**Background**

We supply machine builders who equip automated warehouses. They need a grid warehouse picking robot: a vehicle that runs on top of a storage grid, stops over a stack of totes, draws up the top one and carries it to a port. Many robots share one grid. The builders fit them into their own systems and service them on site. We expect to need 400 a year.

**Goals**

- Carry 35 kg, tote included.
- Reach the rim of the lowest of 21 totes, 7.3 m below the running surface, at 1.3 m/s or more when laden.
- Pick a tote that stands 7 mm aside.
- Travel both ways of the grid at 3.5 m/s, with 2 m/s² when laden.
- Change direction within 1 s.
- Make an emergency stop from top speed within 4 m, even if the drives fail.
- Run for an hour between charges, and charge without anyone touching the robot.

**Constraints**

- Cells measure 760 by 560 mm. Robots working in adjacent cells keep at least 3 mm apart.
- Tracks are 24 mm wide, their middles 16 mm inside each cell line.
- Totes measure 650 by 450 by 360 mm. The rim is 25 mm wide and 20 mm deep, with 17 mm holes at ±306 and ±206 mm from the middle.
- Height is at most 1,250 mm with everything fitted; empty mass is at most 140 kg.
- A stalled, laden robot can be lifted off from above.
- The site is indoors and dusty. Routes come over the site's private 4G network.
- Battery and wheels can be changed with hand tools.

The designer's answer:

## One cell, one tote, 52 mm left over

The robot must fit one cell and hold a tote, so the tote rides inside it. A 755 mm body around a 650 mm tote leaves 52 mm a side, and 555 around 450 leaves the same. Wheels, drives, guides and covers share that strip. Everything bulky goes above the tote.

Load cases, with an estimated 120 kg empty:

- Laden: 155 kg, or 1,520 N. That is 380 N a wheel on four wheels, and 760 N a face.
- Hoist: 35 kg plus a gripper of about 5 kg, or 392 N.
- Acceleration: 155 × 2 × 0.08 / 4 = 6.2 N m a wheel, before rolling drag.

## Choices that the strip decides

| Question | Chosen | Alternative | Why it loses |
|---|---|---|---|
| Two directions | Four wheels for each, raised in turn | Steered wheels | A 160 mm wheel turned across needs 160 mm of depth |
| Wheel drive | Motor inside the hub | 60 mm servo and belt | The servo doesn't fit beside the tote; above it, the belts grow some 400 mm long and must follow the lift |
| Wheel lift | Ball screw, 4 mm lead | Eccentric with 15 mm throw | 760 N × 15 mm = 11.4 N m needs a gearbox; the screw needs 0.54 N m |
| Hoisting | Steel tape, 0.1 mm thick | Textile belt, 1.5 mm thick | 7.7 m on the same core makes a 154 mm coil, which hits the deck 62 mm under its shaft |

## Wheels that are their own motors

Each 160 mm wheel holds an outer-rotor motor of 4 N m, 10 N m peak, at 480 rpm: 8 rev/s × 0.503 m = 4.0 m/s. Laden acceleration takes more than the rated torque and less than the peak.

Four wheels at peak push 500 N, which is 4.2 m/s² empty. With the centre of mass estimated 443 mm up and 189 mm behind the nearer axle, the robot tips at 189 / 443 × 9.81 = 4.2 m/s². The drives are therefore held to 2.5.

The tread's middle lies between the two bearings. Their inner rings slide on the standing axle, so neither bearing is pinched.

## Carriers that lift wheels and guide the tote

Each face has a 10 mm plate with two wheels. Below, it lies under the cavity wall and forms the tote's shaft, with 3 mm of play a side. Above, it cranks outward onto two guide rails. Its lower edge is bevelled, so the mouth catches a tote 10 mm aside.

The wheels push up 49 mm outboard of the screw. The guide blocks, 105 mm apart, take that: 760 × 49 / 105 = 355 N over two rails. The nut rocks on two pins and takes no moment.

The lift servo gives 1,130 N rated against 760 N, at 200 mm/s over a 30 mm stroke. A spring brake holds it. The end wheels clear the track by 15 mm when raised, the side wheels by 30.

## Hoist and gripper

The raised tote's floor hangs 23 mm above the track, which puts the gripper at 385 mm and makes the travel 7.7 m. One servo with a 10:1 gearbox turns two shafts through toothed belts, so all four tapes stay in step.

- Torque: 392 N × 50 mm = 19.6 N m, against 22.8 rated.
- Speed: 300 rpm gives 1.57 m/s on the full coil and 1.49 at the bottom.
- Tape: 98 N on 2 mm² is 49 MPa. Bending over a 75 mm roller adds about 190,000 × 0.1 / 75 = 253 MPa. The left tapes bend one way on the spool and the other way on the roller, so their fatigue life must be worked out before release.
- Brake: 6 N m × 10 = 60 N m.

Pointed pins, 1 mm across at the tip, enter the tote's 17 mm holes from 8 mm aside. A tote 7 mm aside and 1 mm of play in the tracks use up all of that before the tapes swing, and sharper pins would gain only 0.5 mm. Four acetal cones therefore enter the rounded corners of the tote's mouth first, from 25 - 3 = 22 mm aside. They bring the gripper within 3 mm before the pins and hooks, which reach 35 mm down, come to the rim. The cones reach 60 mm down, and goods must leave the mouth's corners free to that depth; whether they do is still to be asked of the buyer.

Eight hooks reach 6 mm under the rim. Their toes lie inboard of the pivots, so the load holds them shut. When the tote lands, the gripper sinks 2 mm onto its rim and the hooks come free.

## Pieces at 400 robots a year

This volume suits cut, folded and formed sheet. Moulds are kept for the tyre and the wheel's centre plug, at 3,200 each a year.

| Pieces | Material | Process and what it asks |
|---|---|---|
| Cap, fairings, end covers | ABS | Vacuum formed: draft, round edges, openings routed afterwards |
| Posts | Aluminium 6063-T6 | Sawn extrusion, with a fin for the side frame |
| Cavity walls | Galvanised steel | Laser cut and folded; stiff behind the rails |
| Deck; trays, panels, gripper plate | 6061-T6; 5052-H32 | Laser cut; trays and gripper plate also folded |
| Carriers | 5052-H32 | Laser cut, bent, then seats milled in one plane |
| Hubs, hub covers, spools | 6061-T6 | Turned; each seat or bore in one chucking with the face that must run true to it |
| Axles, hoist shafts | Steel C45 | Turned, then slots milled |
| Tyres; plugs | TPU; TPE | Injection moulded; tyre moulded over the hub and keyed in two grooves |
| Lift housings, bearing blocks | 6061-T6 | Milled |
| Rollers, guide cones; tote guides | Acetal; HDPE | Turned; sawn |
| Hooks; guide pins | Stainless 304; 303 | Laser cut; turned |
| Charge plate; contacts | PC V0; copper | Routed; laser cut |

Motors, gearbox, ball screws, guides, belts, sealed bearings, battery, radio and sensors are bought.

## Power, leads and stopping

A 48 V, 30 Ah pack feeds five drive boards. Two copper strips on top take 25 A from a charging station. Wheel leads run up outside the carriers, clear of the tote, and bow in a window that takes up the stroke. A flat cable on its own spring reel feeds the gripper.

In an emergency stop the wheels brake electrically: 4² / (2 × 2.5) = 3.2 m. Timers then cut the power after 2.1 s, whatever the programs do. The wheels have no friction brakes. The robot parks and hoists with both sets down, each standing across the other's way.

## Building and reaching it again

Deck, walls and posts come first, then rails, lifts and wheel modules. A second rail is tightened through holes in the carrier only after the carrier has been run up and down. Hoist, gripper and trays follow. The top deck is wired on the bench and plugged in through its windows, and the charging pad and the cap then cover them.

The battery slides out behind the rear panel. A wheel opens from outside by its centre plug, a circlip and six screws, and its lead parts at a connector.

## Check against the brief

| Target | Verdict |
|---|---|
| 3 mm between robots | Missed: 5.4 and 5.6 mm over screw heads, and 3.4 mm with both robots against the edges of their tracks, but less when they stand skewed. Then 1 mm of play at the wheels grows to 1.54 at the cap's corners: 560 - 2 × (277 + 1.54) = 2.9 mm. The cap and the fairings' screw heads must move inward, with room for build tolerances |
| Height 1,250 mm | Met: 1,112 mm at the antenna tips |
| Mass 140 kg | To be tested; estimate 120 kg |
| 35 kg from 7.3 m down | To be tested; torque and travel suffice, but a load off the tote's middle puts more than half on one belt, whose pull at the worst place must be set against its rating and tension |
| Hoist 1.3 m/s | Met: 1.49 m/s at the slowest |
| Tote 7 mm aside | To be tested; the cones enter from 22 mm aside, less 7 for the tote and 1 mm of play in the tracks, which leaves 14 for the tapes' swing. That swing and the radius of the mouth's corners, taken as 25 mm, are still to be measured |
| Travel 3.5 m/s | Met: 4.0 m/s |
| Laden 2 m/s² | Met on peak torque; motor heat in duty to be tested |
| Direction change 1 s | To be tested; 45 mm of lift movement takes 0.23 s plus ramps |
| Stop within 4 m | Missed: if the drives fail, the robot can run on for 8.4 m until the timers short the wheels, then about 6 m more by estimate; 3.2 m while they work |
| One hour's running | To be tested; 30 Ah at an estimated 19 A is 1.6 h |
| Charging untouched | Met on the robot's side by the top contacts; the station that must reach them isn't in the model yet |
| Lifting off | To be tested; the beam under the lifting pin sees 94 MPa and yields at about 276, but the flanges and screws that pass the load to the posts are still to be calculated |
| Dust | To be tested; ball bearings sealed and guide blocks wiped, but the rollers' needle bearings are open and the fans unfiltered; seals and filters must be added |
| Private 4G | Not shown; a private 4G radio is fitted, but the buyer must name the site's band so that it can be matched |
| Hand-tool service | Met for the battery; to be tested for the wheels, whose stators need a puller |

The missing wheel brakes can't be left as a trade-off. In the hub they would have to share the room with the motor, and the strip has no width to spare. Before release the robot needs spring-applied brakes outside the hubs, which close on the stop signal itself, without drives or timers, and stop it within 4 m without tipping it, even when the drives brake as well. Whether they fit above the tyres, behind the covers, is still to be proven. The model still lacks these brakes.

design.py (build123d, millimetres) builds the pieces and their assembly, and ends with product, the parts list, where each made piece names the folder of its shop programs. Its other words: bodies: what moves as one, the first standing still; joins: how the copies of a body hold; joints: a tree, each at 0 in the pose drawn; stops: copies that meet at the end of a range; couples: gears, screws, belts and cables; rolls: how it runs on the floor; cables: drawn only; order: each copy with the way it comes from, and how far; show: about six seconds of the product at work; along: threaded on before the wire is fixed; digs: goes into the ground; carries: the load of its use; yearly: how many are made in a year; spec: the ratings, loads, sizes and flows of such a product; drives: what moves each axis; tools: tool points with their payload; harnesses: wires and cables with their ends, holds and runs, cut to length. Part 1 of 5:

FILE: design.py
"""Grid warehouse picking robot: eight hub motors on four lifting carriers, a tape hoist and a tote gripper."""
import math
from collections import defaultdict, namedtuple

from build123d import *


X, Y, Z = (1, 0, 0), (0, 1, 0), (0, 0, 1)
NX, NY, NZ = (-1, 0, 0), (0, -1, 0), (0, 0, -1)
BOTH = (1, -1)
PITCH = {3: 0.5, 4: 0.7, 5: 0.8, 6: 1.0, 8: 1.25, 16: 2.0}
CLEAR = {3: 3.4, 4: 4.5, 5: 5.5, 6: 6.6, 8: 9.0, 16: 16.5}
TIGHT, SNUG = 0.02, 0.01  # interference of a bearing or dowel with aluminium, and with steel
CLINCH = {4: (5.4, 7.9, 2), 6: (8.7, 11, 4)}  # clinch nuts: hole, body and its height
SINK = {3: 6.8, 4: 9.0, 5: 11.2}  # ISO 10642 heads
PLAIN_WASHER_T = 1.6  # ISO 7089, M6


def quad(x, y):
    return [(x, y), (-x, y), (-x, -y), (x, -y)]


def polar(radius, angle, centre=(0, 0)):
    return (centre[0] + radius * math.cos(math.radians(angle)), centre[1] + radius * math.sin(math.radians(angle)))


def ring_of(count, circle, first=0, centre=(0, 0)):
    return [polar(circle / 2, first + k * 360 / count, centre) for k in range(count)]


def mirrored(half):
    """A symmetric outline from the corners of its +x half."""
    return [*half, *((-c[0], *c[1:]) for c in reversed(half))]


# ---------------------------------------------------------------- sizes
# Each face has its own frame: u (x) along it, v (y) outward from the cavity wall, z up from the rail.
END_X, SIDE_Y = 335, 235  # outer faces of the cavity walls
SHEET, BEND_R = 3, 4
STROKE = 30  # wheel lift
Side = namedtuple("Side", "kind turn out wheel_u wheel_z raised")  # wheel_z with the carrier down; raised: as drawn
LONG, SHORT = ("Side", SIDE_Y, 205, 80, 0), ("End", END_X, 195, 65, STROKE)
FACES = {name: Side(row[0], turn, *row[1:]) for name, turn, row in (("front", 180, LONG), ("rear", 0, LONG), ("right", -90, SHORT), ("left", 90, SHORT))}
SIDE, END = FACES["rear"], FACES["right"]

# Frame
POST, POST_WALL, POST_Z = 30, 6, (20, 810)
POST_X, POST_Y = END_X - SHEET - POST / 2, SIDE_Y + POST / 2
FIN_W, FIN_V = 20, (19, 25)  # the posts' fin carries the side frame
DECK, DECK_T, DECK_Z = (656, 456), 6, 466  # roof of the cavity and its top face
WALL_Z, WALL_TAB = (253, 457), 26
WALL_HALF, TAB_U, TAB_SCREW_V = {"Side": 330, "End": 265}, {"Side": (62, 290), "End": (62, 200)}, -17
WALL_SCREW_Z = {"Side": (280, 430), "End": (265, 445)}
FRAME_HALF, FRAME_Z, FRAME_T = 301.5, (258, 731), 2
FRAME_SCREW_U, FRAME_SCREW_Z = 292, range(299, 688, 97)
TIE, TIE_Z = (560, 5, 20), (268, 721)
TIE_SCREW_U = ((259, 134, 110, 15, -80, -104, -229, -267), (259, 205, 110, 15, -80, -175, -267))
PANEL_HALF, PANEL_Z, PANEL_T = 281, (274, 706), 1.5
PANEL_STUDS = [(u, 495 + z) for u, z in quad(262, 195)]
END_PLATE_Z, END_PLATE_SCREW_Z = (520, 763), (535, 745)
TOP_Z, TOP_SCREW_Z, BAND_Y, BAND_Z = 890, (776, 792), 253, 731
HATCH_HALF, HATCH_Z, HATCH_T, BAND_HOLE = 229, (750, 830), 2, (152, 741)
HATCH_SCREWS, HATCH_WINDOW, HATCH_WINDOW_AT = [(u, 822) for u in (-210, 0, 210)], (170, 30), (105, 796)  # with the cap off, the end drives' plugs are reached here
TOP_WINDOW, TOP_WINDOW_Y = (200, 146), 127  # over the power board's plugs and fuses, and the plugs of the front and rear drives
LUG_AT, LUG_SPAN, LUG_TILT, LUG_T = (-5, 753), 21, -20, 4
GUIDE, GUIDE_U, GUIDE_Z, GUIDE_SCREW_Z = (25, 8), 313, (28, 248), (70, 220)  # tote guides on the posts
END_GUIDE, END_GUIDE_U, END_GUIDE_Z, END_GUIDE_SCREW_Z = (25, 5), 150, (258, 445), (280, 425)  # and on all four walls, where the tote ends its rise
TIE_SLOT, TIE_SLOT_GAP = (12, 6), 12  # two slots leave a bridge for a cable tie

# Covers
SKIN, DRAFT, SKIN_OVER = 3, 3, 0.1
CAP, CAP_Z, CAP_CORNER, CAP_EDGE, CAP_SKIRT, CAP_LEAN = (722, 554), (803, 907), 45, 18, 25, 9
CAP_SCREWS = quad(300, 70)
SKIRT_SCREWS, SKIRT_SPACER = {"Side": [(0, 835)], "End": mirrored([(222, 848)])}, 18
CAP_WINDOW = [(318, 125, 20), (318, 224, 20), (150, 224, 30), (105, 160, 30), (160, 92, 30), (215, 92, 30)]
COVER_V = 40  # outer face of the fairings and lower end covers
FAIRING, FAIRING_DEPTH, FAIRING_EDGE = mirrored([(111, 25, 14), (116, 174, 82), (300, 174, 16), (300, 262, 18)]), 9.5, 8
FAIRING_SCREWS = [(0, 44), (265, 188), (-265, 188)]
CORNER_SCREW = (92, 44)  # in the plain fairing's tongue; the other has its notch there
LOWER, LOWER_DEPTH, LOWER_EDGE = mirrored([(107, 5, 20), (110, 159, 78), (268, 159, 28), (268, 483, 30)]), 36, 14
NECK_NOTCH, LEAD_NOTCH = ((0, 480), (256, 14), 17), ((113, 115), 40, 9)  # in the skirt: place, size, depth
CELL_PITCH, COLUMNS, ROWS = 44, 11, 4
DIMPLE, DIMPLE_DEPTH, DIMPLE_SLOPE, DIMPLE_TOP = 30, 3, 45, 432
DIMPLE_SCREWS = [(c * CELL_PITCH, DIMPLE_TOP - r * CELL_PITCH) for c, r in ((-5, 0), (5, 0), (0, 1), (-5, 3), (0, 3), (5, 3))]
TONGUE_SCREW = (0, 32)
UPPER, UPPER_V, UPPER_DEPTH, UPPER_EDGE = mirrored([(271, 518, 34), (271, 757, 34)]), 37, 15, 9
VENT, VENT_R, VENT_TOP, VENT_WINDOW, VENT_WINDOW_Z = 22, 3.5, 701, (26, 48), 556
UPPER_SCREWS = [(u, 638 + z) for u, z in quad(196, 97)]
LONG_SPACER, SHORT_SPACER, CAP_SPACER = 34, 15, 14

# Top fittings
PAD, PAD_T, PAD_CHAMFER, PAD_SCREWS, PAD_WELL = 240, 15, 6, quad(42, 45), (14, 5)
CONTACT, CONTACT_X, CONTACT_SUNK, CONTACT_SCREW_Y = (25, 190, 6), 72, 4, 70
SLEEVE_D, SLEEVE_LENGTH, WASHER_T = 10, 12, 1.2  # the charge current's stud
BEAM, BEAM_LENGTH, BEAM_SCREW = (50, 35, 5), 650, 312  # takes the recovery pin's load to the flanges on the posts
LONG_ANTENNAS, SHORT_ANTENNA = [(-257, -190), (283, -190)], (243, 176)
LAMP_AT, STOP_AT, ISOLATOR_AT = (-276, -135), (281, 190), (172, 155)
BAND_ANTENNA, BAND_ANTENNA_OFF, BAND_ANTENNA_RISE = (13, 205), 10, 15  # it lies folded along the rear band
ISOLATOR_D, ISOLATOR_DEPTH = 63, 36  # its threaded barrel
POLE_BLOCK, POLE_PITCH, POLE_Z = (48, 40, 24), 12, -50  # its terminals: the line side to the rear, the screws beneath
PANEL_HOLE, SMA_HOLE = 22.5, 6.5  # IEC 60947-5-1 panel hole; SMA bulkhead

TYRE_D, HUB_D, TYRE_V, HUB_V = 160, 144, (18, 40), (10, 41.5)
HUB_BORE, LID_D, LID_V, LID_CIRCLE, LID_SCREWS, PLUG_D = 116, 134, 38, 125, 6, 38
TYRE_KEYS, TYRE_KEY_DEPTH = ((22, 26), (32, 36)), 1.5  # grooves in the rim, which the tyre fills
AXLE_D, AXLE_FLANGE, AXLE_CIRCLE = 20, 54, 42
WHEEL_BEARING, COVER_BEARING, WHEEL_BEARING_V, BEARING_LIP = (30, 42, 7), (15, 28, 7), (11, 29), 1.5
SLIP, END_FLOAT = 0.02, (0.1, 0.2)  # the standing inner rings slide on the axle, and neither bearing is pinched
STACK_V, STATOR_D, STATOR_SEAT, STATOR_STOP_V, STATOR_PIN_AT = (17.5, 33.5), 105, 29.5, 25, (0, 11)
STATOR_SLOT = 4.5  # radial: the seat centres the stator, and the pin only clocks it
POLES, AIR_GAP, MAGNET_T, MAGNET_SPACE = 20, 0.6, 1.5, 3  # the rest of the ring is back iron
CHANNEL_W, CHANNEL_V, CHANNEL_RISE = 6, 8.4, 30  # the lead's way out through the axle's flange, where nothing moves it
LEAD_POCKET_X, LEAD_POCKET_V = (-10.6, 6), 20  # and its room to bend

# Carriers and guides
CARRIER_T, CARRIER_V, CRANK_Z, CRANK_ANGLE, CRANK_R = 10, 3, 196, 20, 15
TIE_GROOVE_W, TIE_GROOVE = 8, 2.5  # the ties' straps, 1.2 thick, lie sunk in the face that guides the tote
MOUTH_LAND, MOUTH_ANGLE = 1.5, 25  # the bevelled lower edges catch a tote that comes up 11 aside
BEAM_HALF, BEAM_DROP, BEAM_TOP, LEG_U = 298, 60, 186, {"Side": 280, "End": 230}
CARRIER_WINDOW = [(22, 222), (110, 222), (110, 290, 30), (150, 335, 20), (150, 380, 20), (22, 408, 20)]  # the leads bow in it
SILL, SILL_H = 14, 28  # its foot, measured up the crank's slope
RAIL_U = {"Side": 262, "End": 200}  # near the posts, where the steel walls are stiff
RAIL_W, RAIL_Z, RAIL_LENGTH, RAIL_HOLES = 12, 270, 185, range(15, 166, 25)
BLOCK_H, BLOCK_Z, BLOCK_HOLES, BLOCK_THREAD = 13, (293, 398), quad(10, 10), 3.5  # MGN12H
BLOCK_SEAT, NECK_SEAT, SEAT_FLOOR, SEAT_CORNER = (28, 58), (78, 60), 6, 6.5  # milled in one plane after bending
SLIDE_V = BLOCK_H + SEAT_FLOOR
EYE_U, EYE_DROP, EYE_HOLES = -82, 50, (4, 28)  # rail sensor

# Measuring wheels, one for each way of travel; z from the rail
ODOMETER_FACES, ODOMETER_D, ODOMETER_U, ODOMETER_V, ODOMETER_GAP = ("rear", "right"), 56, 83, (22, 38), 5
ODOMETER, ODOMETER_SCREWS = [(60, 18, 5), (96, 18, 5), (96, 72, 5), (60, 72, 5)], [(66, 65), (90, 65)]
SENSOR_T = 11  # the cases of odometer and rail sensor

# Wheel lifts: z from the deck
SCREW_V, SCREW_LEAD, PILLAR_U, PILLAR_H = -20, 4, 40, 84
BRACKET_HALF, BRACKET_BACK, BRACKET_H, NUT_D = 31, 26, 30, 28
NUT_SCREWS, NECK_SCREWS = ring_of(4, 38, 45), [(u, BRACKET_H / 2 + z) for u, z in quad(15, 7.5)]  # DIN 69051 flange
TRUNNION, TRUNNION_PLAY, TRUNNION_Z, TRUNNION_PIN = (48, 40, 29), 1, 9, (8, 16)  # the nut rocks on two pins, and so takes no moment from the carrier
SERVO, SERVO_PILOT, SERVO_LENGTH, SERVO_SCREWS = 60, 50, 115, ring_of(4, 70, 45)  # 60 mm servo flange
TOWER_H, EAR_H, EAR_HALF, FLOOR_H, KEY_WINDOW_Z = 70, 14, 52, 17, 39
THRUST_BEARING, RETAINER_T, RETAINER_U = (10, 30, 14), 4, 20
LIMIT_AT, LIMIT_POST, LIMIT_LEAD, LIMIT_FEET = (60, -39), (10, 20, 68), 6, [(0, 5), (0, -5)]
LIMIT_Z = (BRACKET_H + LIMIT_LEAD, BRACKET_H + STROKE - LIMIT_LEAD)  # ahead of each stop, the bracket's top edge clears the lower sensor or covers the upper

# Hoist: z from the deck
HOIST_H, SHAFT_X, SHAFT_D, SHAFT_SHOULDER, SHAFT_HALF = 62, 173.5, 20, 130, 177.5
SHAFT_BEARING, PILLOW, PILLOW_SCREW_X = (15, 32, 9), (50, 16), 15
PILLOW_SEAT, SHAFT_FLOAT = 32.01, 2  # H7. The front bearing locates a shaft; the rear one slides in a through bore, which begins this far before it
TAPE_Y, TAPE_W, TAPE_T, COIL_D, CORE_D, SPOOL_D, SPOOL_W = 165, 20, 0.1, 100, 94.5, 108, 26
REACH = 7700  # to the rim of the lowest of 21 totes
MOUNT, MOUNT_Y, MOUNT_SCREW_X = (90, 12, 104), 55, (-34, 0, 34)
GEARBOX, GEARBOX_LENGTH, GEARBOX_PILOT, GEARBOX_SCREWS = 80, 90, 60, ring_of(4, 70, 45)
MOTOR_LENGTH, MOTOR_SCREWS = 145, ring_of(4, 90, 45)  # 80 mm servo flange
PULLEY_D, PULLEY_TEETH, PULLEY_Y, BELT_W, BELT_T = 62.5, 40, {1: 86, -1: 113}, 20, 1.7  # HTD 5M
ROLLER_D, ROLLER_W, ROLLER_H, ROLLER_X = 75, 24.6, 25, 261  # 750 times the tape's thickness
ROLLER_WINDOW, ROLLER_WINDOW_X = (78, 27), 265  # the roller dips through the deck, which keeps a slack tape on it
IDLER_D, IDLER_X, IDLER_TRAVEL = 40, 84, 8  # each way across the span: the belt's path goes from 554 to 567, for a belt of 560
IDLER_Z = {s: HOIST_H - s * 20 for s in BOTH}  # on the slack span: the right belt's lower one, the left belt's upper one
IDLER_SLIDE, IDLER_SLIDE_Z, TENSION_ROD = (20, 20, 76), 16, 50
IDLER_STAND, IDLER_FEET, IDLER_CLAMP_Z = (30, 16, 88), mirrored([(8, 0)]), (55, 69)
ROLLER_POST, ROLLER_SCREW_X, ROLLER_DOWEL_X, SHOULDER = (50, 20, 38), 10, 19, 25
IDLER_SLIDE_Y, IDLER_STAND_Y = (SHOULDER + IDLER_SLIDE[1]) / 2, (SHOULDER + IDLER_STAND[1]) / 2 + IDLER_SLIDE[1]  # behind the belt's middle
DROP_X = ROLLER_X + ROLLER_D / 2
REEL_AT, REEL_H, REEL_CORE, REEL_COIL = (248, -30), 62, 82, 100  # 8.4 m of cable, 0.3 thick
REEL_CASE_X, REEL_FOOT, REEL_SCREWS = (-50, -14), 116, [(-32, 50), (-32, -50)]
REEL_DROP = (REEL_AT[0], REEL_AT[1] - REEL_COIL / 2)
TOP_SENSOR_AT, BUFFER_Y, BUFFER_H = (0, 167), 196, 40
TOP_SENSOR_GAP = 25  # over the raised gripper: more than the buffers give in an overrun
TOP_SENSOR_DROP = DECK_T + BUFFER_H - TOP_SENSOR_GAP

# Gripper: z from the underside of its plate
TOTE, TOTE_RIM, TOTE_PLAY, TOTE_HOLE = (650, 450, 360), (25, 20), 2, 17
GRIP, GRIP_Z, GRIP_FLANGE = (646, 446), 385, 28
GUIDE_PINS = quad(306, 206)
GUIDE_CONES = quad(275, 175)  # the middles of the mouth's rounded corners
LATCH_X, LATCH_Y, LATCH_H, LATCH_SWING, LATCH_D, LATCH_FLAT = 230, 207, 20, 15, 10, 4
LATCH_BLOCK, HOOK_T, HOOK_GAP = (12, 32), 4, 0.2
LATCH_HALF, LATCH_SHOULDER = LATCH_X + 10.5, LATCH_X - 10.5
LATCH_FEET, MOTOR_FEET = (-12, -24), (-12, -37)
HOOK_BACK, HOOK_HEEL, LATCH_STOPS = -19, (-46, -16.2), (-1, 16)  # shut, the heel lands on the plate; open, the back meets its slot's end
HOOK = [(9, 9, 8), (-14, 9, 8), (HOOK_HEEL[0], -2, 4), (*HOOK_HEEL, 1), (-40, HOOK_HEEL[1], 1), (-40, -8.5, 2), (HOOK_BACK, -8.5, 3),
        (HOOK_BACK, -54, 4), (-11, -54, 2), (-1, -46, 1), (-1, -42, 0.5), (-9, -42, 1), (-9, -11, 3), (9, -9, 7)]
MODULE, PINION_TEETH, GEAR_TEETH, GEAR_W, GEAR_HUB, BACKLASH = 1, 18, 22, 6, 7, 0.1
GEAR_CENTRES = MODULE * (PINION_TEETH + GEAR_TEETH) / 2
ANCHOR, ANCHOR_Z, ANCHOR_SCREW, CLAMP_T = (12, 40, 30), 14, (14, 20), 3
LATCH_SENSOR_AT, LANDED_SENSOR_AT = (212.5, 175), (298, 0)  # the shut hook's tail lies 1.5 over its sensor, and leaves its range at 4 degrees

# Battery and electronics
STOREY, STOREY_POSTS = 150, quad(110, 150)
BATTERY_TRAY, BATTERY_Z, SHELF_FLANGE = (552, 352), DECK_Z + STOREY + SHEET, 31
BOARD_TRAY, TRAY_Z, TRAY_FLANGE = (620, 420), BATTERY_Z + STOREY + SHEET, 34
BATTERY, BATTERY_AT, BATTERY_SCREWS = (140, 306, 105), (204, BATTERY_TRAY[1] / 2), mirrored([(50, -19)])  # it slides out behind the rear panel
BATTERY_SOCKET, BATTERY_DATA_SOCKET, BATTERY_HANDLE_X = (-44, 18, 45), (-8, 10, 45), 28
HOOP_Y, HOOP_W, HOOP_T, HOOP_FOOT_X, HOOP_PLAY = (-45, 131), 20, 2, 119, 1
GROMMETS, GROMMET_HOLE = {"hoist": (-126, -122), "reel": (118, -120), "battery": (156, 184)}, 25
FAN_AT, FAN_HOLES, FAN_D, GRILLE_PITCH = (182, 650), quad(35.75, 35.75), 76, 11
RADIO_AT, RADIO_SCREWS = (148, 0), [(0, 66), (0, -66)]
RESISTOR_AT, RESISTOR_SCREWS = (-206, 168), [(77, 20), (-77, -20)]
BOARD_T, BOARD_SPACER = 1.6, 8
Board = namedtuple("Board", "size holes sockets")
FACE_DRIVE = Board((200, 104), [*quad(95, 47), (22, 47), (0, -47)],
                   {"J1": (-70, -43), "J2": (61.5, 42), "J3": (-66.5, 42), "J4": (1, 42), "J5": (-20, 45), "J6": (40, 45), "J7": (-42, 45), "J8": (92, -30), "J9": (81, 45)})
HOIST_DRIVE = Board((100, 150), [*quad(45, 70), *mirrored([(45, 20)])], {"J1": (-22, -64), "J2": (4, 66), "J5": (28, -68), "J6": (32, 68)})
POWER_BOARD = Board((210, 176), [*quad(100, 83), (0, 83), (0, -83), (100, 48), (-100, 6), (100, -20), (-42, -26)],
                    {"J1": (84, 78), "J2": (14, -56), "J3": (-16, 64), "J4": (86, -40), "J5": (-62, -34), "J6": (-88, -56), "J7": (64, -76),
                     "J8": (84, 62), "J9": (8, 73), "J10": (-84, 70)})
CONTROLLER = Board((130, 84), quad(60, 37),
                   {"J1": (-40, 30), "J2": (-16, 32), "J3": (-46, -26), "J4": (42, 36), "J5": (4, 34)})
GRIPPER_BOARD = Board((90, 70), quad(40, 30),
                      {"J1": (36, -14), "J2": (-24, 28), "J3": (24, -28), "J4": (24, 28), "J5": (-24, -28), "J6": (36, 12), "J7": (-36, 0)})
FACE_DRIVE_V, HOIST_DRIVE_AT, CONTROLLER_AT = -88, (-111, -10), (232, -156)
LARGE_FUSES = {"main": (30, 78), "charge": (64, 62), "dump": (-58, 73)}  # all blade fuses stand under the top deck's windows

# Cable ties, as (u, z, heading)
LOOP_START, LOOP_END, WALL_TIE = (92, 166, 115), (88, 350, 60), (110, 436, 90)
TRAY_TIE_U, SHELF_TIE_U, FLANGE_TIE_Z = (-110, -98, -56, 56, 86, 98, 110, 160), (-110, -98, 86, 98, 110), -21
DECK_TIES, REEL_TIE = [(-48, 140, 90), (-56, 95, 70)], (140, -70, 55)
LAMP_TIES, STOP_TIES = [(x, -228, 0) for x in (-170, -45, 80)], [(x, 232, 0) for x in (215, 130, 50)]
AERIAL_TIES, INLET_TIE = [*((x, y + TIE_SLOT_GAP, 0) for x, y, _ in LAMP_TIES), (117, -120, 90)], (112, 180, 0)
BAND_TIES = [(160, 815, 90), (124, 815, 90)]  # the cap's skirt hides them
GRIP_TIES = [(-110, 120, 90), (130, 95, 30), (155, 12, 0), (105, -45, 160)]  # each with a twin, turned half round
TRAY_TIES = [(186, 84, 90), (186, -84, 90)]


def wheel_tie(face):
    return (*polar(96, 180 - CHANNEL_RISE, (face.wheel_u, face.wheel_z)), 180 - CHANNEL_RISE)


def beside(place):
    """The next tie toward the middle of a face: the two share a slot."""
    return (*polar(TIE_SLOT_GAP, place[2] + 90, place), place[2])


def channel_angle(side):
    """Where the leads leave the wheel on that side of a face: toward the middle, and rising."""
    return 180 - CHANNEL_RISE if side > 0 else CHANNEL_RISE


def face_frame(face):
    return Rot(0, 0, face.turn) * Pos(0, face.out, 0)


def on_deck(face, u, v):
    p = (face_frame(face) * Pos(u, v, 0)).position
    return (round(p.X, 3), round(p.Y, 3))


def shifted(points, by):
    return [(x + by[0], y + by[1]) for x, y in points]


def level(points, z):
    return [(x, y, z) for x, y in points]


def upright(points, v):
    return [(u, v, z) for u, z in points]


# ---------------------------------------------------------------- modelling helpers
def outline(corners):
    """A face through corners (x, y), or (x, y, radius) where they are rounded."""
    ends = []
    for before, here, after in zip([corners[-1], *corners], corners, [*corners[1:], corners[0]]):
        p = Vector(here[:2])
        if len(here) < 3:
            ends.append((p, None, p))
            continue
        a, b = (Vector(before[:2]) - p).normalized(), (Vector(after[:2]) - p).normalized()
        half = math.acos(a.dot(b)) / 2
        reach = here[2] / math.tan(half)
        ends.append((p + a * reach, p + (a + b).normalized() * (here[2] / math.sin(half) - here[2]), p + b * reach))
    edges = []
    for (start, middle, end), following in zip(ends, [*ends[1:], ends[0]]):
        if middle is not None:
            edges.append(Edge.make_three_point_arc(start, middle, end))
        if (following[0] - end).length > 1e-6:
            edges.append(Edge.make_line(end, following[0]))
    return Face(Wire(edges))


def strip(line, thickness=SHEET, radius=BEND_R):
    """The section of a bent sheet: the line is one of its faces, and the metal lies to its left."""
    points = [Vector(p) for p in line]
    ways = [(b - a).normalized() for a, b in zip(points, points[1:])]
    near, far = [], []
    for p, a, b in zip(points, [ways[0], *ways], [*ways, ways[-1]]):
        q, turn = p + Vector(-a.Y - b.Y, a.X + b.X) * (thickness / (1 + a.dot(b))), a.cross(b).Z
        radii = () if abs(turn) < 1e-6 else (radius + thickness, radius) if turn > 0 else (radius, radius + thickness)
        near.append((p.X, p.Y, *radii[:1]))
        far.append((q.X, q.Y, *radii[1:]))
    return outline(near + far[::-1])


def wall_plane(v=0):
    """The sketch plane (u, z) at v; an extrusion from it runs inward."""
    return Plane.XZ.offset(-v)


def along(at, way):
    """A place whose z points that way."""
    return Plane(at, x_dir=Y if abs(way[0]) > 0.99 else X, z_dir=way).location


def turned(profile, mode=Mode.ADD):
    revolve(Plane.XZ * outline(profile), Axis.Z, mode=mode)


def block(xs, ys, zs, mode=Mode.ADD):
    with Locations(tuple(sum(span) / 2 for span in (xs, ys, zs))):
        Box(*(abs(span[1] - span[0]) for span in (xs, ys, zs)), mode=mode)


def rods(d, length, starts=((0, 0, 0),), way=Z, mode=Mode.ADD):
    with Locations(*(along(at, way) for at in starts)):
        Cylinder(d / 2, length, align=(Align.CENTER, Align.CENTER, Align.MIN), mode=mode)


def hexagon(flats, z, height, mode=Mode.ADD):
    extrude(Plane.XY.offset(z) * outline(ring_of(6, flats / math.cos(math.pi / 6))), height, dir=Z, mode=mode)


def pierce(points, d):
    with Locations(*points):
        Circle(d / 2, mode=Mode.SUBTRACT)


def windows(points, width, height, radius):
    with Locations(*points):
        RectangleRounded(width, height, radius, mode=Mode.SUBTRACT)


def tie_spots(ties):
    return sorted({(*(round(c, 2) for c in polar(s * TIE_SLOT_GAP / 2, place[2] + 90, place)), place[2]) for place in ties for s in BOTH})


def tie_slots(ties):
    with BuildSketch() as slots:
        with Locations(*(Location((x, y), heading) for x, y, heading in tie_spots(ties))):
            SlotOverall(*TIE_SLOT)
    return slots.sketch


def both_hands(ties, doubled):
    return [hand for u, z, heading in (*ties, *map(beside, doubled)) for hand in ((u, z, heading), (-u, z, 180 - heading))]


Bore = namedtuple("Bore", "at way d depth pitch blind sink reamed")


def drilled(points, way, d, depth, sink=0, reamed=False):
    return [Bore(at, way, d, depth, 0, False, sink, reamed) for at in points]


def dowel_holes(points, way, d, depth):
    return [Bore(at, way, d, depth, 0, True, 0, True) for at in points]


def sunk(points, way, size, depth):
    return drilled(points, way, CLEAR[size], depth, SINK[size])


def tapped(points, way, size, depth, blind=False, pitch=None, sink=0):
    return [Bore(at, way, size, depth, pitch or PITCH[size], blind, sink, False) for at in points]


def core_drill(hole):
    return round(hole.d - hole.pitch - (0.5 if hole.d > 13 else 0.2) * hole.reamed + 0.001, 1)


def core_depth(hole):
    return hole.depth + (3 * hole.pitch if hole.blind and hole.pitch else 0.5)


def drill(holes):
    """Cuts a table of holes; a blind thread has three pitches of drilled hole under it."""
    tools = []
    for h in holes:
        r = h.d / 2
        profile = [(0, 0), *([(h.sink / 2, 0), (r, h.sink / 2 - r)] if h.sink else [(r, 0)]), (r, h.depth)]
        core, floor = core_drill(h) / 2, core_depth(h)
        profile += [(core, h.depth), (core, floor), (0, floor + 0.6 * core)] if h.blind else [(0, h.depth)]
        tools.append(along(h.at, h.way) * Solid.revolve(Plane.XZ * outline(profile), 360, Axis.Z))
    add(tools, mode=Mode.SUBTRACT)


def pan(size, flange):
    """A sheet on z = 0 with four flanges that reach to z = flange; if that is negative, it hangs under z = 0."""
    for plane, span, width in ((Plane.XZ, size[0] / 2, size[1] / 2), (Plane.YZ, size[1] / 2, size[0] / 2)):
        line = [(-span, flange), (-span, 0), (span, 0), (span, flange)]
        extrude(plane * strip(line if flange > 0 else line[::-1]), width - 2 * SHEET - BEND_R, both=True)


# ---------------------------------------------------------------- skin
def cushion(corners, depth, edge, inset=0):
    """The drafted body of a formed cover, open edge on z = 0; inset by the skin, it is the room inside."""
    with BuildPart() as body:
        with BuildSketch():
            add(outline(corners))
            if inset:
                offset(amount=-inset)
        extrude(amount=depth - inset, taper=DRAFT)
        fillet(body.faces().sort_by(Axis.Z)[-1].edges(), edge - inset)
    return body.part


def cells(top):
    return [((c - COLUMNS // 2) * CELL_PITCH, top - r * CELL_PITCH) for r in range(ROWS) for c in range(COLUMNS)]


def cap_body(inset=0):
    with BuildPart() as body:
        with BuildSketch():
            RectangleRounded(CAP[0] - 2 * inset, CAP[1] - 2 * inset, CAP_CORNER - inset)
        extrude(amount=CAP_SKIRT, taper=DRAFT)
        extrude(body.faces().sort_by(Axis.Z)[-1], CAP_Z[1] - CAP_Z[0] - CAP_SKIRT - inset, taper=CAP_LEAN)
        fillet(body.faces().sort_by(Axis.Z)[-1].edges(), CAP_EDGE - inset)
    return body.part


def cap_openings():
    with BuildSketch() as openings:
        RectangleRounded(PAD + 4, PAD + 4, 12)
        add(outline(CAP_WINDOW))
        with Locations(LAMP_AT):
            Circle(30)
        with Locations(*LONG_ANTENNAS):
            Circle(10)
    return openings.sketch


def band_v(face):
    return BAND_Y - SIDE_Y if face.kind == "Side" else 0


def cap_v(face, z):
    """The cap's outside, above its skirt."""
    lean = CAP_SKIRT * math.tan(math.radians(DRAFT)) + (z - CAP_Z[0] - CAP_SKIRT) * math.tan(math.radians(CAP_LEAN))
    return CAP[face.kind == "Side"] / 2 - lean - face.out


def inward(face, points, v, zero):
    """Places (u, z) on a face, and the way into it, for a piece whose origin lies at the height zero."""
    return [(*on_deck(face, u, v), z - zero) for u, z in points], (*(round(c) for c in polar(1, face.turn - 90)), 0)


CAP_HOLES = [h for f in FACES.values() for h in drilled(*inward(f, SKIRT_SCREWS[f.kind], band_v(f) + SKIRT_SPACER + 2 * SKIN, CAP_Z[0]), CLEAR[3], 2 * SKIN + 1)]


def make_cap():
    with BuildPart() as cap:
        add(cap_body())
        add(cap_body(SKIN), mode=Mode.SUBTRACT)
        with BuildSketch():
            add(cap_openings())
            with Locations(*CAP_SCREWS):
                Circle(CLEAR[5] / 2)
        extrude(amount=CAP_Z[1] - CAP_Z[0], mode=Mode.SUBTRACT)
        drill(CAP_HOLES)
    return cap.part


def fairing_body(inset=0):
    return cushion(FAIRING, FAIRING_DEPTH, FAIRING_EDGE, inset)


FAIRING_HOLES = [(-u, z) for u, z in (*FAIRING_SCREWS, CORNER_SCREW)]


def make_side_fairing():
    with BuildPart() as fairing:
        add(fairing_body())
        add(fairing_body(SKIN), mode=Mode.SUBTRACT)
        rods(CLEAR[5], FAIRING_DEPTH, level(FAIRING_HOLES, 0), mode=Mode.SUBTRACT)
    return fairing.part


def lower_cover_body(inset=0):
    grow = inset * math.tan(math.radians(DIMPLE_SLOPE / 2))
    with BuildPart() as dimple:
        with BuildSketch():
            RectangleRounded(DIMPLE + 2 * grow, DIMPLE + 2 * grow, 6 + grow)
        extrude(amount=DIMPLE_DEPTH, taper=DIMPLE_SLOPE)
    with BuildPart() as body:
        add(cushion(LOWER, LOWER_DEPTH, LOWER_EDGE, inset))
        with Locations(*(along(p, NZ) for p in level(cells(DIMPLE_TOP), LOWER_DEPTH - inset))):
            add(dimple.part, mode=Mode.SUBTRACT)
    return body.part


def make_lower_end_cover():
    with BuildPart() as cover:
        add(lower_cover_body())
        add(lower_cover_body(SKIN), mode=Mode.SUBTRACT)
        rods(CLEAR[5], LOWER_DEPTH, level([*DIMPLE_SCREWS, TONGUE_SCREW], 0), mode=Mode.SUBTRACT)
        with BuildSketch():
            with Locations(NECK_NOTCH[0]):
                SlotOverall(*NECK_NOTCH[1])
        extrude(amount=NECK_NOTCH[2], mode=Mode.SUBTRACT)
        rods(*LEAD_NOTCH[1:], level(mirrored([LEAD_NOTCH[0]]), 0), mode=Mode.SUBTRACT)
    return cover.part


def tread_z(face):
    return face.wheel_z - TYRE_D / 2


def odometer_notch(face):
    radius, far = ODOMETER_D / 2 + ODOMETER_GAP, -ODOMETER_U - ODOMETER_D
    near, low, high = radius - ODOMETER_U, tread_z(face) - ODOMETER_GAP, tread_z(face) + ODOMETER_D + ODOMETER_GAP
    return outline([(near, low), (near, high, radius), (far, high), (far, low)])


def notched(plain, face):
    with BuildPart() as cover:
        add(plain)
        extrude(odometer_notch(face), COVER_V, dir=Z, mode=Mode.SUBTRACT)
    return cover.part


def make_notched_fairing():
    return notched(make_side_fairing(), SIDE)


def make_notched_end_cover():
    return notched(make_lower_end_cover(), END)


def upper_cover_body(inset=0):
    return cushion(UPPER, UPPER_DEPTH, UPPER_EDGE, inset)


def vent_openings():
    with BuildSketch() as openings:
        with Locations(*cells(VENT_TOP)):
            RectangleRounded(VENT, VENT, VENT_R)
        with Locations((-CELL_PITCH, VENT_WINDOW_Z)):
            RectangleRounded(*VENT_WINDOW, VENT_R)
    return openings.sketch


def make_upper_end_cover():
    with BuildPart() as cover:
        add(upper_cover_body())
        add(upper_cover_body(SKIN), mode=Mode.SUBTRACT)
        extrude(vent_openings(), UPPER_DEPTH, mode=Mode.SUBTRACT)
        rods(CLEAR[5], UPPER_DEPTH, level(UPPER_SCREWS, 0), mode=Mode.SUBTRACT)
    return cover.part


def make_side_panel():
    with BuildPart() as panel:
        with BuildSketch(wall_plane(PANEL_T)):
            add(outline(mirrored([(PANEL_HALF, z, 3) for z in PANEL_Z])))
            pierce(PANEL_STUDS, 4)
        extrude(amount=PANEL_T)
    return panel.part


FRAME_SCREWS = [(s * FRAME_SCREW_U, z) for s in BOTH for z in FRAME_SCREW_Z]
TIE_SCREWS = [(u, z) for row, z in zip(TIE_SCREW_U, TIE_Z) for u in row]


def make_side_frame():
    with BuildPart() as frame:
        with BuildSketch(wall_plane(FRAME_T)):
            add(outline(mirrored([(FRAME_HALF, z, 2) for z in FRAME_Z])))
            windows([(s * 128, 495) for s in BOTH], 226, 370, 30)
            pierce([*FRAME_SCREWS, *PANEL_STUDS, *TIE_SCREWS], CLEAR[4])
        extrude(amount=FRAME_T)
    return frame.part


TIE_BAR_HOLES = tapped(sorted({(u, 0, 0) for u, _ in TIE_SCREWS}), NY, 4, TIE[1])


def make_tie_bar():
    with BuildPart() as bar:
        Box(*TIE, align=(Align.CENTER, Align.MAX, Align.CENTER))
        drill(TIE_BAR_HOLES)
    return bar.part


# ---------------------------------------------------------------- frame
FIN_Y = [v - POST / 2 for v in FIN_V]
POST_VOID = [(x, y, 2) for x, y in quad(POST / 2 - POST_WALL, POST / 2 - POST_WALL)]


def post_section(hand):
    half, tip = POST / 2, POST / 2 + FIN_W
    return [(hand * c[0], *c[1:]) for c in ((half, -half, 1), (half, half, 2), (-half, half, 1), (-half, FIN_Y[1]), (-tip, FIN_Y[1], 1),
                                            (-tip, FIN_Y[0], 1), (-half, FIN_Y[0]), (-half, -half, 1))]


def post_holes(hand):
    outer = [(hand * POST / 2, 0, z) for z in (*WALL_SCREW_Z["End"], *END_PLATE_SCREW_Z, *TOP_SCREW_Z)]
    return [*tapped(outer, (-hand, 0, 0), 5, POST_WALL),
            *tapped([(0, -POST / 2, z) for z in WALL_SCREW_Z["Side"]], Y, 5, POST_WALL),
            *tapped([(hand * (GUIDE_U - POST_X), -POST / 2, z) for z in GUIDE_SCREW_Z], Y, 4, POST_WALL),
            *tapped([(hand * (FRAME_SCREW_U - POST_X), FIN_Y[1], z) for z in FRAME_SCREW_Z], NY, 4, FIN_Y[1] - FIN_Y[0])]


def make_right_post():
    with BuildPart() as post:
        with BuildSketch(Plane.XY.offset(POST_Z[0])):
            add(outline(post_section(1)))
            add(outline(POST_VOID), mode=Mode.SUBTRACT)
        extrude(amount=POST_Z[1] - POST_Z[0])
        for span in zip(POST_Z, FRAME_Z):
            block((-POST / 2 - FIN_W, -POST / 2), FIN_Y, span, Mode.SUBTRACT)
        drill(post_holes(1))
    return post.part


def make_left_post():
    right = make_right_post()
    with BuildPart() as post:
        mirror(right, Plane.YZ)
    return post.part


def tab_screws(kind):
    return [(s * u, TAB_SCREW_V) for s in BOTH for u in (TAB_U[kind][0] + 14, TAB_U[kind][1] - 14)]


def wall_screws(kind):
    return [(s * (POST_X if kind == "Side" else POST_Y), z) for s in BOTH for z in WALL_SCREW_Z[kind]]


RAIL_SCREWS = {kind: [(s * u, RAIL_Z + z) for s in BOTH for z in RAIL_HOLES[::2]] for kind, u in RAIL_U.items()}
END_GUIDE_SCREWS = [(s * END_GUIDE_U, z) for s in BOTH for z in END_GUIDE_SCREW_Z]
RAIL_DOWELS = {kind: [(u - (RAIL_W + 3) / 2, RAIL_Z + z) for z in (RAIL_HOLES[0], RAIL_HOLES[-1])] for kind, u in RAIL_U.items()}  # the master rail lies against these
WALL_HOLES = {kind: [*tapped(upright([*RAIL_SCREWS[kind], *END_GUIDE_SCREWS], 0), NY, 3, SHEET), *drilled(upright(RAIL_DOWELS[kind], 0), NY, 3 - SNUG, SHEET, reamed=True)] for kind in RAIL_U}


def cavity_wall(kind):
    first, last = TAB_U[kind]
    with BuildPart() as wall:
        with BuildSketch(wall_plane()):
            add(outline(mirrored([(WALL_HALF[kind], z, 3) for z in WALL_Z])))
            pierce(wall_screws(kind), CLEAR[5])
            add(tie_slots(both_hands([LOOP_END, WALL_TIE], [LOOP_END, WALL_TIE])), mode=Mode.SUBTRACT)
        extrude(amount=SHEET)
        with BuildSketch(Plane.YZ.offset(first), Plane.YZ.offset(-last)):
            add(strip([(0, WALL_Z[1]), (0, DECK_Z + SHEET), (-WALL_TAB, DECK_Z + SHEET)]))
        extrude(amount=last - first)
        rods(CLEAR[5], SHEET, level(tab_screws(kind), DECK_Z), mode=Mode.SUBTRACT)
        drill(WALL_HOLES[kind])
    return wall.part


def make_side_wall():
    return cavity_wall("Side")


def make_end_wall():
    return cavity_wall("End")


# The tapes' rollers as (x, y, the side on which the post stands)
ROLLERS = [(x, y, math.copysign(1, y)) for x, y in quad(ROLLER_X, TAPE_Y)]
IDLERS = {s: (s * IDLER_X, PULLEY_Y[s]) for s in BOTH}
TENSION_RODS = shifted(IDLERS.values(), (0, IDLER_SLIDE_Y))
STAND_FEET = [p for x, y in IDLERS.values() for p in shifted(IDLER_FEET, (x, y + IDLER_STAND_Y))]


def roller_feet(x, y, side, spread=ROLLER_SCREW_X):
    return [(x + s * spread, y + side * (SHOULDER + ROLLER_POST[1]) / 2) for s in BOTH]


PILLOW_FACE = {1: SHAFT_SHOULDER - SHAFT_FLOAT, -1: -SHAFT_SHOULDER}
PILLOWS = mirrored([(SHAFT_X, y + end * PILLOW[1] / 2) for end, y in PILLOW_FACE.items()])
PILLOW_FEET = [(x + s * PILLOW_SCREW_X, y) for x, y in PILLOWS for s in BOTH]
DECK_DOWELS = [*PILLOWS, *(p for roller in ROLLERS for p in roller_feet(*roller, ROLLER_DOWEL_X))]
MOUNT_FEET = [(x, MOUNT_Y + MOUNT[1] / 2) for x in MOUNT_SCREW_X]
DECK_HOLES = [*tapped(level([on_deck(f, *p) for f in FACES.values() for p in tab_screws(f.kind)], 0), NZ, 5, DECK_T),
              *tapped(level(quad(LATCH_X, BUFFER_Y), 0), NZ, 6, DECK_T),
              *tapped(level(shifted(HOIST_DRIVE.holes, HOIST_DRIVE_AT), 0), NZ, 3, DECK_T),
              *tapped(level(shifted(REEL_SCREWS, REEL_AT), 0), NZ, 4, DECK_T),
              *drilled(level(DECK_DOWELS, 0), NZ, 4 - TIGHT, DECK_T, reamed=True),
              *tapped([(*TOP_SENSOR_AT, 0)], NZ, 8, DECK_T, pitch=1)]


def make_deck():
    with BuildPart() as deck:
        with BuildSketch():
            RectangleRounded(*DECK, 6)
            pierce([*STOREY_POSTS, *(on_deck(f, s * PILLAR_U, SCREW_V) for f in FACES.values() for s in BOTH)], CLEAR[8])
            pierce([on_deck(f, *p) for f in FACES.values() for p in shifted(LIMIT_FEET, LIMIT_AT)], CLEAR[4])
            pierce([*PILLOW_FEET, *MOUNT_FEET, *STAND_FEET, *TENSION_RODS], CLEAR[6])
            pierce([p for roller in ROLLERS for p in roller_feet(*roller)], CLEAR[5])
            windows(quad(ROLLER_WINDOW_X, TAPE_Y), *ROLLER_WINDOW, 3)
            windows([(REEL_AT[0], REEL_AT[1] - (REEL_COIL + REEL_CORE) / 4)], 2 * TAPE_W, 32, 6)
            add(tie_slots([*DECK_TIES, REEL_TIE]), mode=Mode.SUBTRACT)
        extrude(amount=-DECK_T)
        drill(DECK_HOLES)
    return deck.part


END_PLATE_SCREWS = [(s * POST_Y, z) for s in BOTH for z in END_PLATE_SCREW_Z]
FAN_SCREWS = shifted(FAN_HOLES, FAN_AT)


def make_end_plate():
    low, high = END_PLATE_Z
    with BuildPart() as plate:
        with BuildSketch(wall_plane()):
            # the notch clears the wheel lift
            add(outline(mirrored([(36, 740, 5), (36, 585, 5), (58, 585, 5), (58, low, 3), (WALL_HALF["End"], low, 3), (WALL_HALF["End"], high, 3)])))
            for u in range(-3 * GRILLE_PITCH, 4 * GRILLE_PITCH, GRILLE_PITCH):
                windows([(FAN_AT[0] + u, FAN_AT[1])], 8, round(math.sqrt(FAN_D ** 2 - 4 * u ** 2)), 3)
            windows([(-u, 640) for u in range(72, 227, 14)], 8, 150, 3)  # air passes, a finger doesn't
            pierce([*UPPER_SCREWS, *FAN_SCREWS], CLINCH[4][0])
            pierce(END_PLATE_SCREWS, CLEAR[5])
        extrude(amount=SHEET)
    return plate.part


TOP_SCREWS = [(s * POST_Y, z) for s in BOTH for z in TOP_SCREW_Z]
TOP_DECK_HOLES = [h for f in FACES.values() for h in tapped(*inward(f, SKIRT_SCREWS[f.kind] + HATCH_SCREWS * (f.kind == "End"), band_v(f), TOP_Z), 3, SHEET)]
CONTACT_STUDS, CONTACT_SCREWS = mirrored([(CONTACT_X, CONTACT_SCREW_Y)]), mirrored([(CONTACT_X, -CONTACT_SCREW_Y)])


def make_top_deck():
    """Its long flanges are the metal band under the cap."""
    end, band = END_PLATE_Z[1] + 2 - TOP_Z, BAND_Z - TOP_Z
    with BuildPart() as deck:
        with BuildSketch(Plane.XZ):
            add(strip([(END_X, end), (END_X, 0), (-END_X, 0), (-END_X, end)]))
        extrude(amount=BAND_Y - 2 * SHEET - BEND_R, both=True)
        with BuildSketch(Plane.YZ):
            add(strip([(BAND_Y, band), (BAND_Y, 0), (-BAND_Y, 0), (-BAND_Y, band)]))
        extrude(amount=FRAME_HALF - 0.5, both=True)
        with BuildSketch(Plane.YZ.offset(END_X - SHEET), Plane.YZ.offset(-END_X)):
            add(outline(mirrored([(WALL_HALF["End"], end, 3), (WALL_HALF["End"], POST_Z[1] - TOP_Z, 3)])))
        extrude(amount=SHEET)
        with BuildSketch():
            with Locations((-205, 30), (205, -30)):  # hand holes
                RectangleRounded(140, 230, 20)
            for points, d in (([LAMP_AT, STOP_AT], PANEL_HOLE), ([*LONG_ANTENNAS, SHORT_ANTENNA], SMA_HOLE), ([(0, 0)], CLEAR[16]),
                              ([ISOLATOR_AT], ISOLATOR_D + 0.5), (mirrored([(BEAM_SCREW, 0)]), CLEAR[5]), ([*CAP_SCREWS, *PAD_SCREWS], CLINCH[4][0])):
                with Locations(*points):
                    Circle(d / 2)
            with Locations(*((0, s * TOP_WINDOW_Y) for s in BOTH)):
                RectangleRounded(*TOP_WINDOW, 8)
            add(tie_slots([*LAMP_TIES, *STOP_TIES, *AERIAL_TIES, INLET_TIE]))
        extrude(amount=-SHEET, mode=Mode.SUBTRACT)
        extrude(Pos(0, 0, -TOP_Z) * wall_plane(BAND_Y).location * tie_slots(BAND_TIES), SHEET, mode=Mode.SUBTRACT)
        rods(CLEAR[5], SHEET, [(x, u, z - TOP_Z) for x in (-END_X, END_X - SHEET) for u, z in TOP_SCREWS], X, Mode.SUBTRACT)
        for s in BOTH:
            rods(CLEAR[6], SHEET, [(s * u, s * BAND_Y, z - TOP_Z) for u, z in (LUG_AT, BAND_HOLE)], (0, -s, 0), Mode.SUBTRACT)
        with BuildSketch(Plane.YZ):
            with Locations(*shifted(mirrored([HATCH_WINDOW_AT]), (0, -TOP_Z))):
                RectangleRounded(*HATCH_WINDOW, 10)
        extrude(amount=END_X, both=True, mode=Mode.SUBTRACT)
        drill(TOP_DECK_HOLES)
    return deck.part


def make_end_hatch():
    with BuildPart() as hatch:
        with BuildSketch(wall_plane(HATCH_T)):
            add(outline(mirrored([(HATCH_HALF, z, 3) for z in HATCH_Z])))
            pierce(HATCH_SCREWS, CLEAR[3])
        extrude(amount=HATCH_T)
    return hatch.part


def make_strap_lug():
    with BuildPart() as lug:
        with BuildSketch():
            SlotCenterPoint((LUG_SPAN / 2, 0), (0, 0), 28)
            pierce([(0, 0)], CLEAR[6])
            pierce([(LUG_SPAN, 0)], 14)
        extrude(amount=LUG_T)
    return lug.part


GUIDE_LEAD_IN = 60
TOTE_GUIDE_HOLES = sunk([(0, -GUIDE[1] / 2, z) for z in GUIDE_SCREW_Z], Y, 4, GUIDE[1])
END_GUIDE_HOLES = sunk([(0, -END_GUIDE[1] / 2, z) for z in END_GUIDE_SCREW_Z], Y, 3, END_GUIDE[1])


def guide_strip(section, span, holes):
    half = section[1] / 2
    rise = half * math.tan(math.radians(GUIDE_LEAD_IN))
    with BuildPart() as guide:
        with BuildSketch(Plane.YZ):
            add(outline([(half, span[0] - rise), (half, span[1]), (-half, span[1]), (-half, span[0] + rise)]))
        extrude(amount=section[0] / 2, both=True)
        drill(holes)
    return guide.part


def make_tote_guide():
    return guide_strip(GUIDE, GUIDE_Z, TOTE_GUIDE_HOLES)


def make_end_guide():
    return guide_strip(END_GUIDE, END_GUIDE_Z, END_GUIDE_HOLES)


# ---------------------------------------------------------------- top fittings
RECOVERY_BEAM_HOLES = [*drilled([(0, 0, 0)], NZ, CLEAR[16], BEAM[2]), *tapped([(0, s * BEAM_SCREW, 0) for s in BOTH], NZ, 5, BEAM[2])]
BEAM_SECTION = mirrored([(BEAM[0] / 2 - BEAM[2], -BEAM[2]), (BEAM[0] / 2 - BEAM[2], -BEAM[1]), (BEAM[0] / 2, -BEAM[1]), (BEAM[0] / 2, 0)])

def make_recovery_beam():
    with BuildPart() as beam:
        with BuildSketch(Plane.XZ):
            add(outline(BEAM_SECTION))
        extrude(amount=BEAM_LENGTH / 2, both=True)
        drill(RECOVERY_BEAM_HOLES)
    return beam.part


PIN_SHANK = [(6.5, -28), (8, -26.5), (8, 0), (12, 0)]
PIN_RELIEF = [(6.6, -4), (9, -4), (9, 0), (6.6, 0)]
PIN_HEAD = [(3, 113), (10, 100), (10, 97), (7, 88), (7, 82), (9, 78), (9, 62), (12, 56), (12, 0)]


def make_recovery_pin():
    with BuildPart() as pin:
        turned([(0, PIN_SHANK[0][1]), *PIN_SHANK, *PIN_HEAD[-2::-1], (0, PIN_HEAD[0][1])])
        turned(PIN_RELIEF, Mode.SUBTRACT)
    return pin.part


CHARGE_PLATE_HOLES = [*drilled(level(PAD_SCREWS, PAD_T - PAD_WELL[1]), NZ, CLEAR[4], PAD_T - PAD_WELL[1]),
                      *drilled(level(CONTACT_SCREWS, PAD_T - CONTACT_SUNK), NZ, CLEAR[5], PAD_T - CONTACT_SUNK),
                      *drilled(level(CONTACT_STUDS, PAD_T - CONTACT_SUNK), NZ, SLEEVE_D + 0.5, PAD_T - CONTACT_SUNK)]


def make_charge_plate():
    with BuildPart() as plate:
        with BuildSketch():
            RectangleRounded(PAD, PAD, 10)
        extrude(amount=PAD_T)
        chamfer(plate.faces().sort_by(Axis.Z)[-1].edges(), PAD_CHAMFER)
        with BuildSketch(Plane.XY.offset(PAD_T)):
            with GridLocations(2 * CONTACT_X, 0, 2, 1):
                RectangleRounded(CONTACT[0] + 0.6, CONTACT[1] + 0.6, 6.3)
        extrude(amount=-CONTACT_SUNK, mode=Mode.SUBTRACT)
        rods(25, PAD_T, mode=Mode.SUBTRACT)
        rods(*PAD_WELL, level(PAD_SCREWS, PAD_T), NZ, Mode.SUBTRACT)
        drill(CHARGE_PLATE_HOLES)
    return plate.part


CONTACT_HOLES = sunk([(0, s * CONTACT_SCREW_Y, CONTACT[2]) for s in BOTH], NZ, 5, CONTACT[2])


def make_charge_contact():
    with BuildPart() as contact:
        with BuildSketch():
            RectangleRounded(*CONTACT[:2], 6)
        extrude(amount=CONTACT[2])
        drill(CONTACT_HOLES)
    return contact.part


# ---------------------------------------------------------------- hub motor wheel
def band(radii, zs):
    return [(radii[0], zs[0]), (radii[1], zs[0]), (radii[1], zs[1]), (radii[0], zs[1])]


SEAT_R, LIP_R, HUB_BOSS_R = (WHEEL_BEARING[1] - TIGHT) / 2, WHEEL_BEARING[1] / 2 - BEARING_LIP, 26
LID_SEAT_R, LID_LIP_R, BOSS_R = (COVER_BEARING[1] - TIGHT) / 2, COVER_BEARING[1] / 2 - BEARING_LIP, 20
# Profiles as (radius, z), each from the end at which the tool enters
HUB_OUTSIDE = [(HUB_D / 2 - 1.5, HUB_V[1]), (HUB_D / 2, HUB_V[1] - 1.5), (HUB_D / 2, TYRE_V[0])]
HUB_BACK = [(62, HUB_V[0]), (63, HUB_V[0] + 1), (63, TYRE_V[0] - 1), (HUB_D / 2 - 1, TYRE_V[0] - 1)]
HUB_RIM = [(LID_D / 2 + 0.2, HUB_V[1]), (LID_D / 2 + 0.2, LID_V), (HUB_BORE / 2 + 0.5, LID_V), (HUB_BORE / 2, LID_V - 1), (HUB_BORE / 2, STACK_V[0]), (55, STACK_V[0])]
HUB_WELL = [(55, 13), (HUB_BOSS_R, 13), (HUB_BOSS_R, STACK_V[0])]
TYRE_GROOVES = [band((HUB_D / 2 - TYRE_KEY_DEPTH, HUB_D / 2 + 1), span) for span in TYRE_KEYS]
HUB_SEAT = [(SEAT_R + 0.4, STACK_V[0]), (SEAT_R, STACK_V[0] - 0.4), (SEAT_R, WHEEL_BEARING_V[0]), (LIP_R, WHEEL_BEARING_V[0]), (LIP_R, HUB_V[0])]
HUB_HOLES = tapped(level(ring_of(LID_SCREWS, LID_CIRCLE), LID_V), NZ, 3, 7.5, blind=True)


def make_hub():
    with BuildPart() as hub:
        turned([*HUB_BACK, *HUB_OUTSIDE[::-1], *HUB_RIM, *HUB_WELL, *HUB_SEAT])
        for groove in TYRE_GROOVES:
            turned(groove, Mode.SUBTRACT)
        drill(HUB_HOLES)
    return hub.part


SPIGOT_R, SEAL_V, SEAL_W, SEAL_R = HUB_BORE / 2 - 0.03, 34.8, 2, 56.8
PLUG_V, OUTER_BEARING_END = 40, WHEEL_BEARING_V[1] + COVER_BEARING[2]
CATCH_R, CATCH_V = 11.8, 38.8  # the plug snaps behind this rim, and a puller draws the cover by it
LID_INSIDE = [(BOSS_R - 0.5, WHEEL_BEARING_V[1]), (BOSS_R, WHEEL_BEARING_V[1] + 0.5), (BOSS_R, 33.7), (SPIGOT_R - 0.3, 33.7), (SPIGOT_R, 34), (SPIGOT_R, LID_V), (LID_D / 2, LID_V)]
LID_FACE = [(LID_D / 2 - 0.5, HUB_V[1]), (LID_D / 2, HUB_V[1] - 0.5)]
LID_SEAT = [(LID_SEAT_R + 0.4, WHEEL_BEARING_V[1]), (LID_SEAT_R, WHEEL_BEARING_V[1] + 0.4), (LID_SEAT_R, OUTER_BEARING_END + END_FLOAT[1]),
            (LID_LIP_R, OUTER_BEARING_END + END_FLOAT[1]), (LID_LIP_R, CATCH_V), (CATCH_R, CATCH_V), (CATCH_R, PLUG_V)]
LID_RECESS = [(PLUG_D / 2 + 0.2, HUB_V[1]), (PLUG_D / 2 + 0.2, PLUG_V)]
LID_WELL = (24, 54)  # room for the windings
LID_HOLES = sunk(level(ring_of(LID_SCREWS, LID_CIRCLE), HUB_V[1]), NZ, 3, HUB_V[1] - LID_V)


def make_hub_cover():
    with BuildPart() as cover:
        turned([*LID_INSIDE, *LID_FACE[::-1], *LID_RECESS, *LID_SEAT[::-1]])
        turned(band(LID_WELL, (30, LID_V)), Mode.SUBTRACT)
        turned(band((SEAL_R, SPIGOT_R + 1), (SEAL_V, SEAL_V + SEAL_W)), Mode.SUBTRACT)
        drill(LID_HOLES)
    return cover.part


def make_tyre():
    low, high = TYRE_V
    with BuildPart() as tyre:
        turned([(HUB_D / 2, low), (TYRE_D / 2, low, 2.5), (TYRE_D / 2, high, 2.5), (HUB_D / 2, high)])
        for groove in TYRE_GROOVES:
            turned(groove)
    return tyre.part
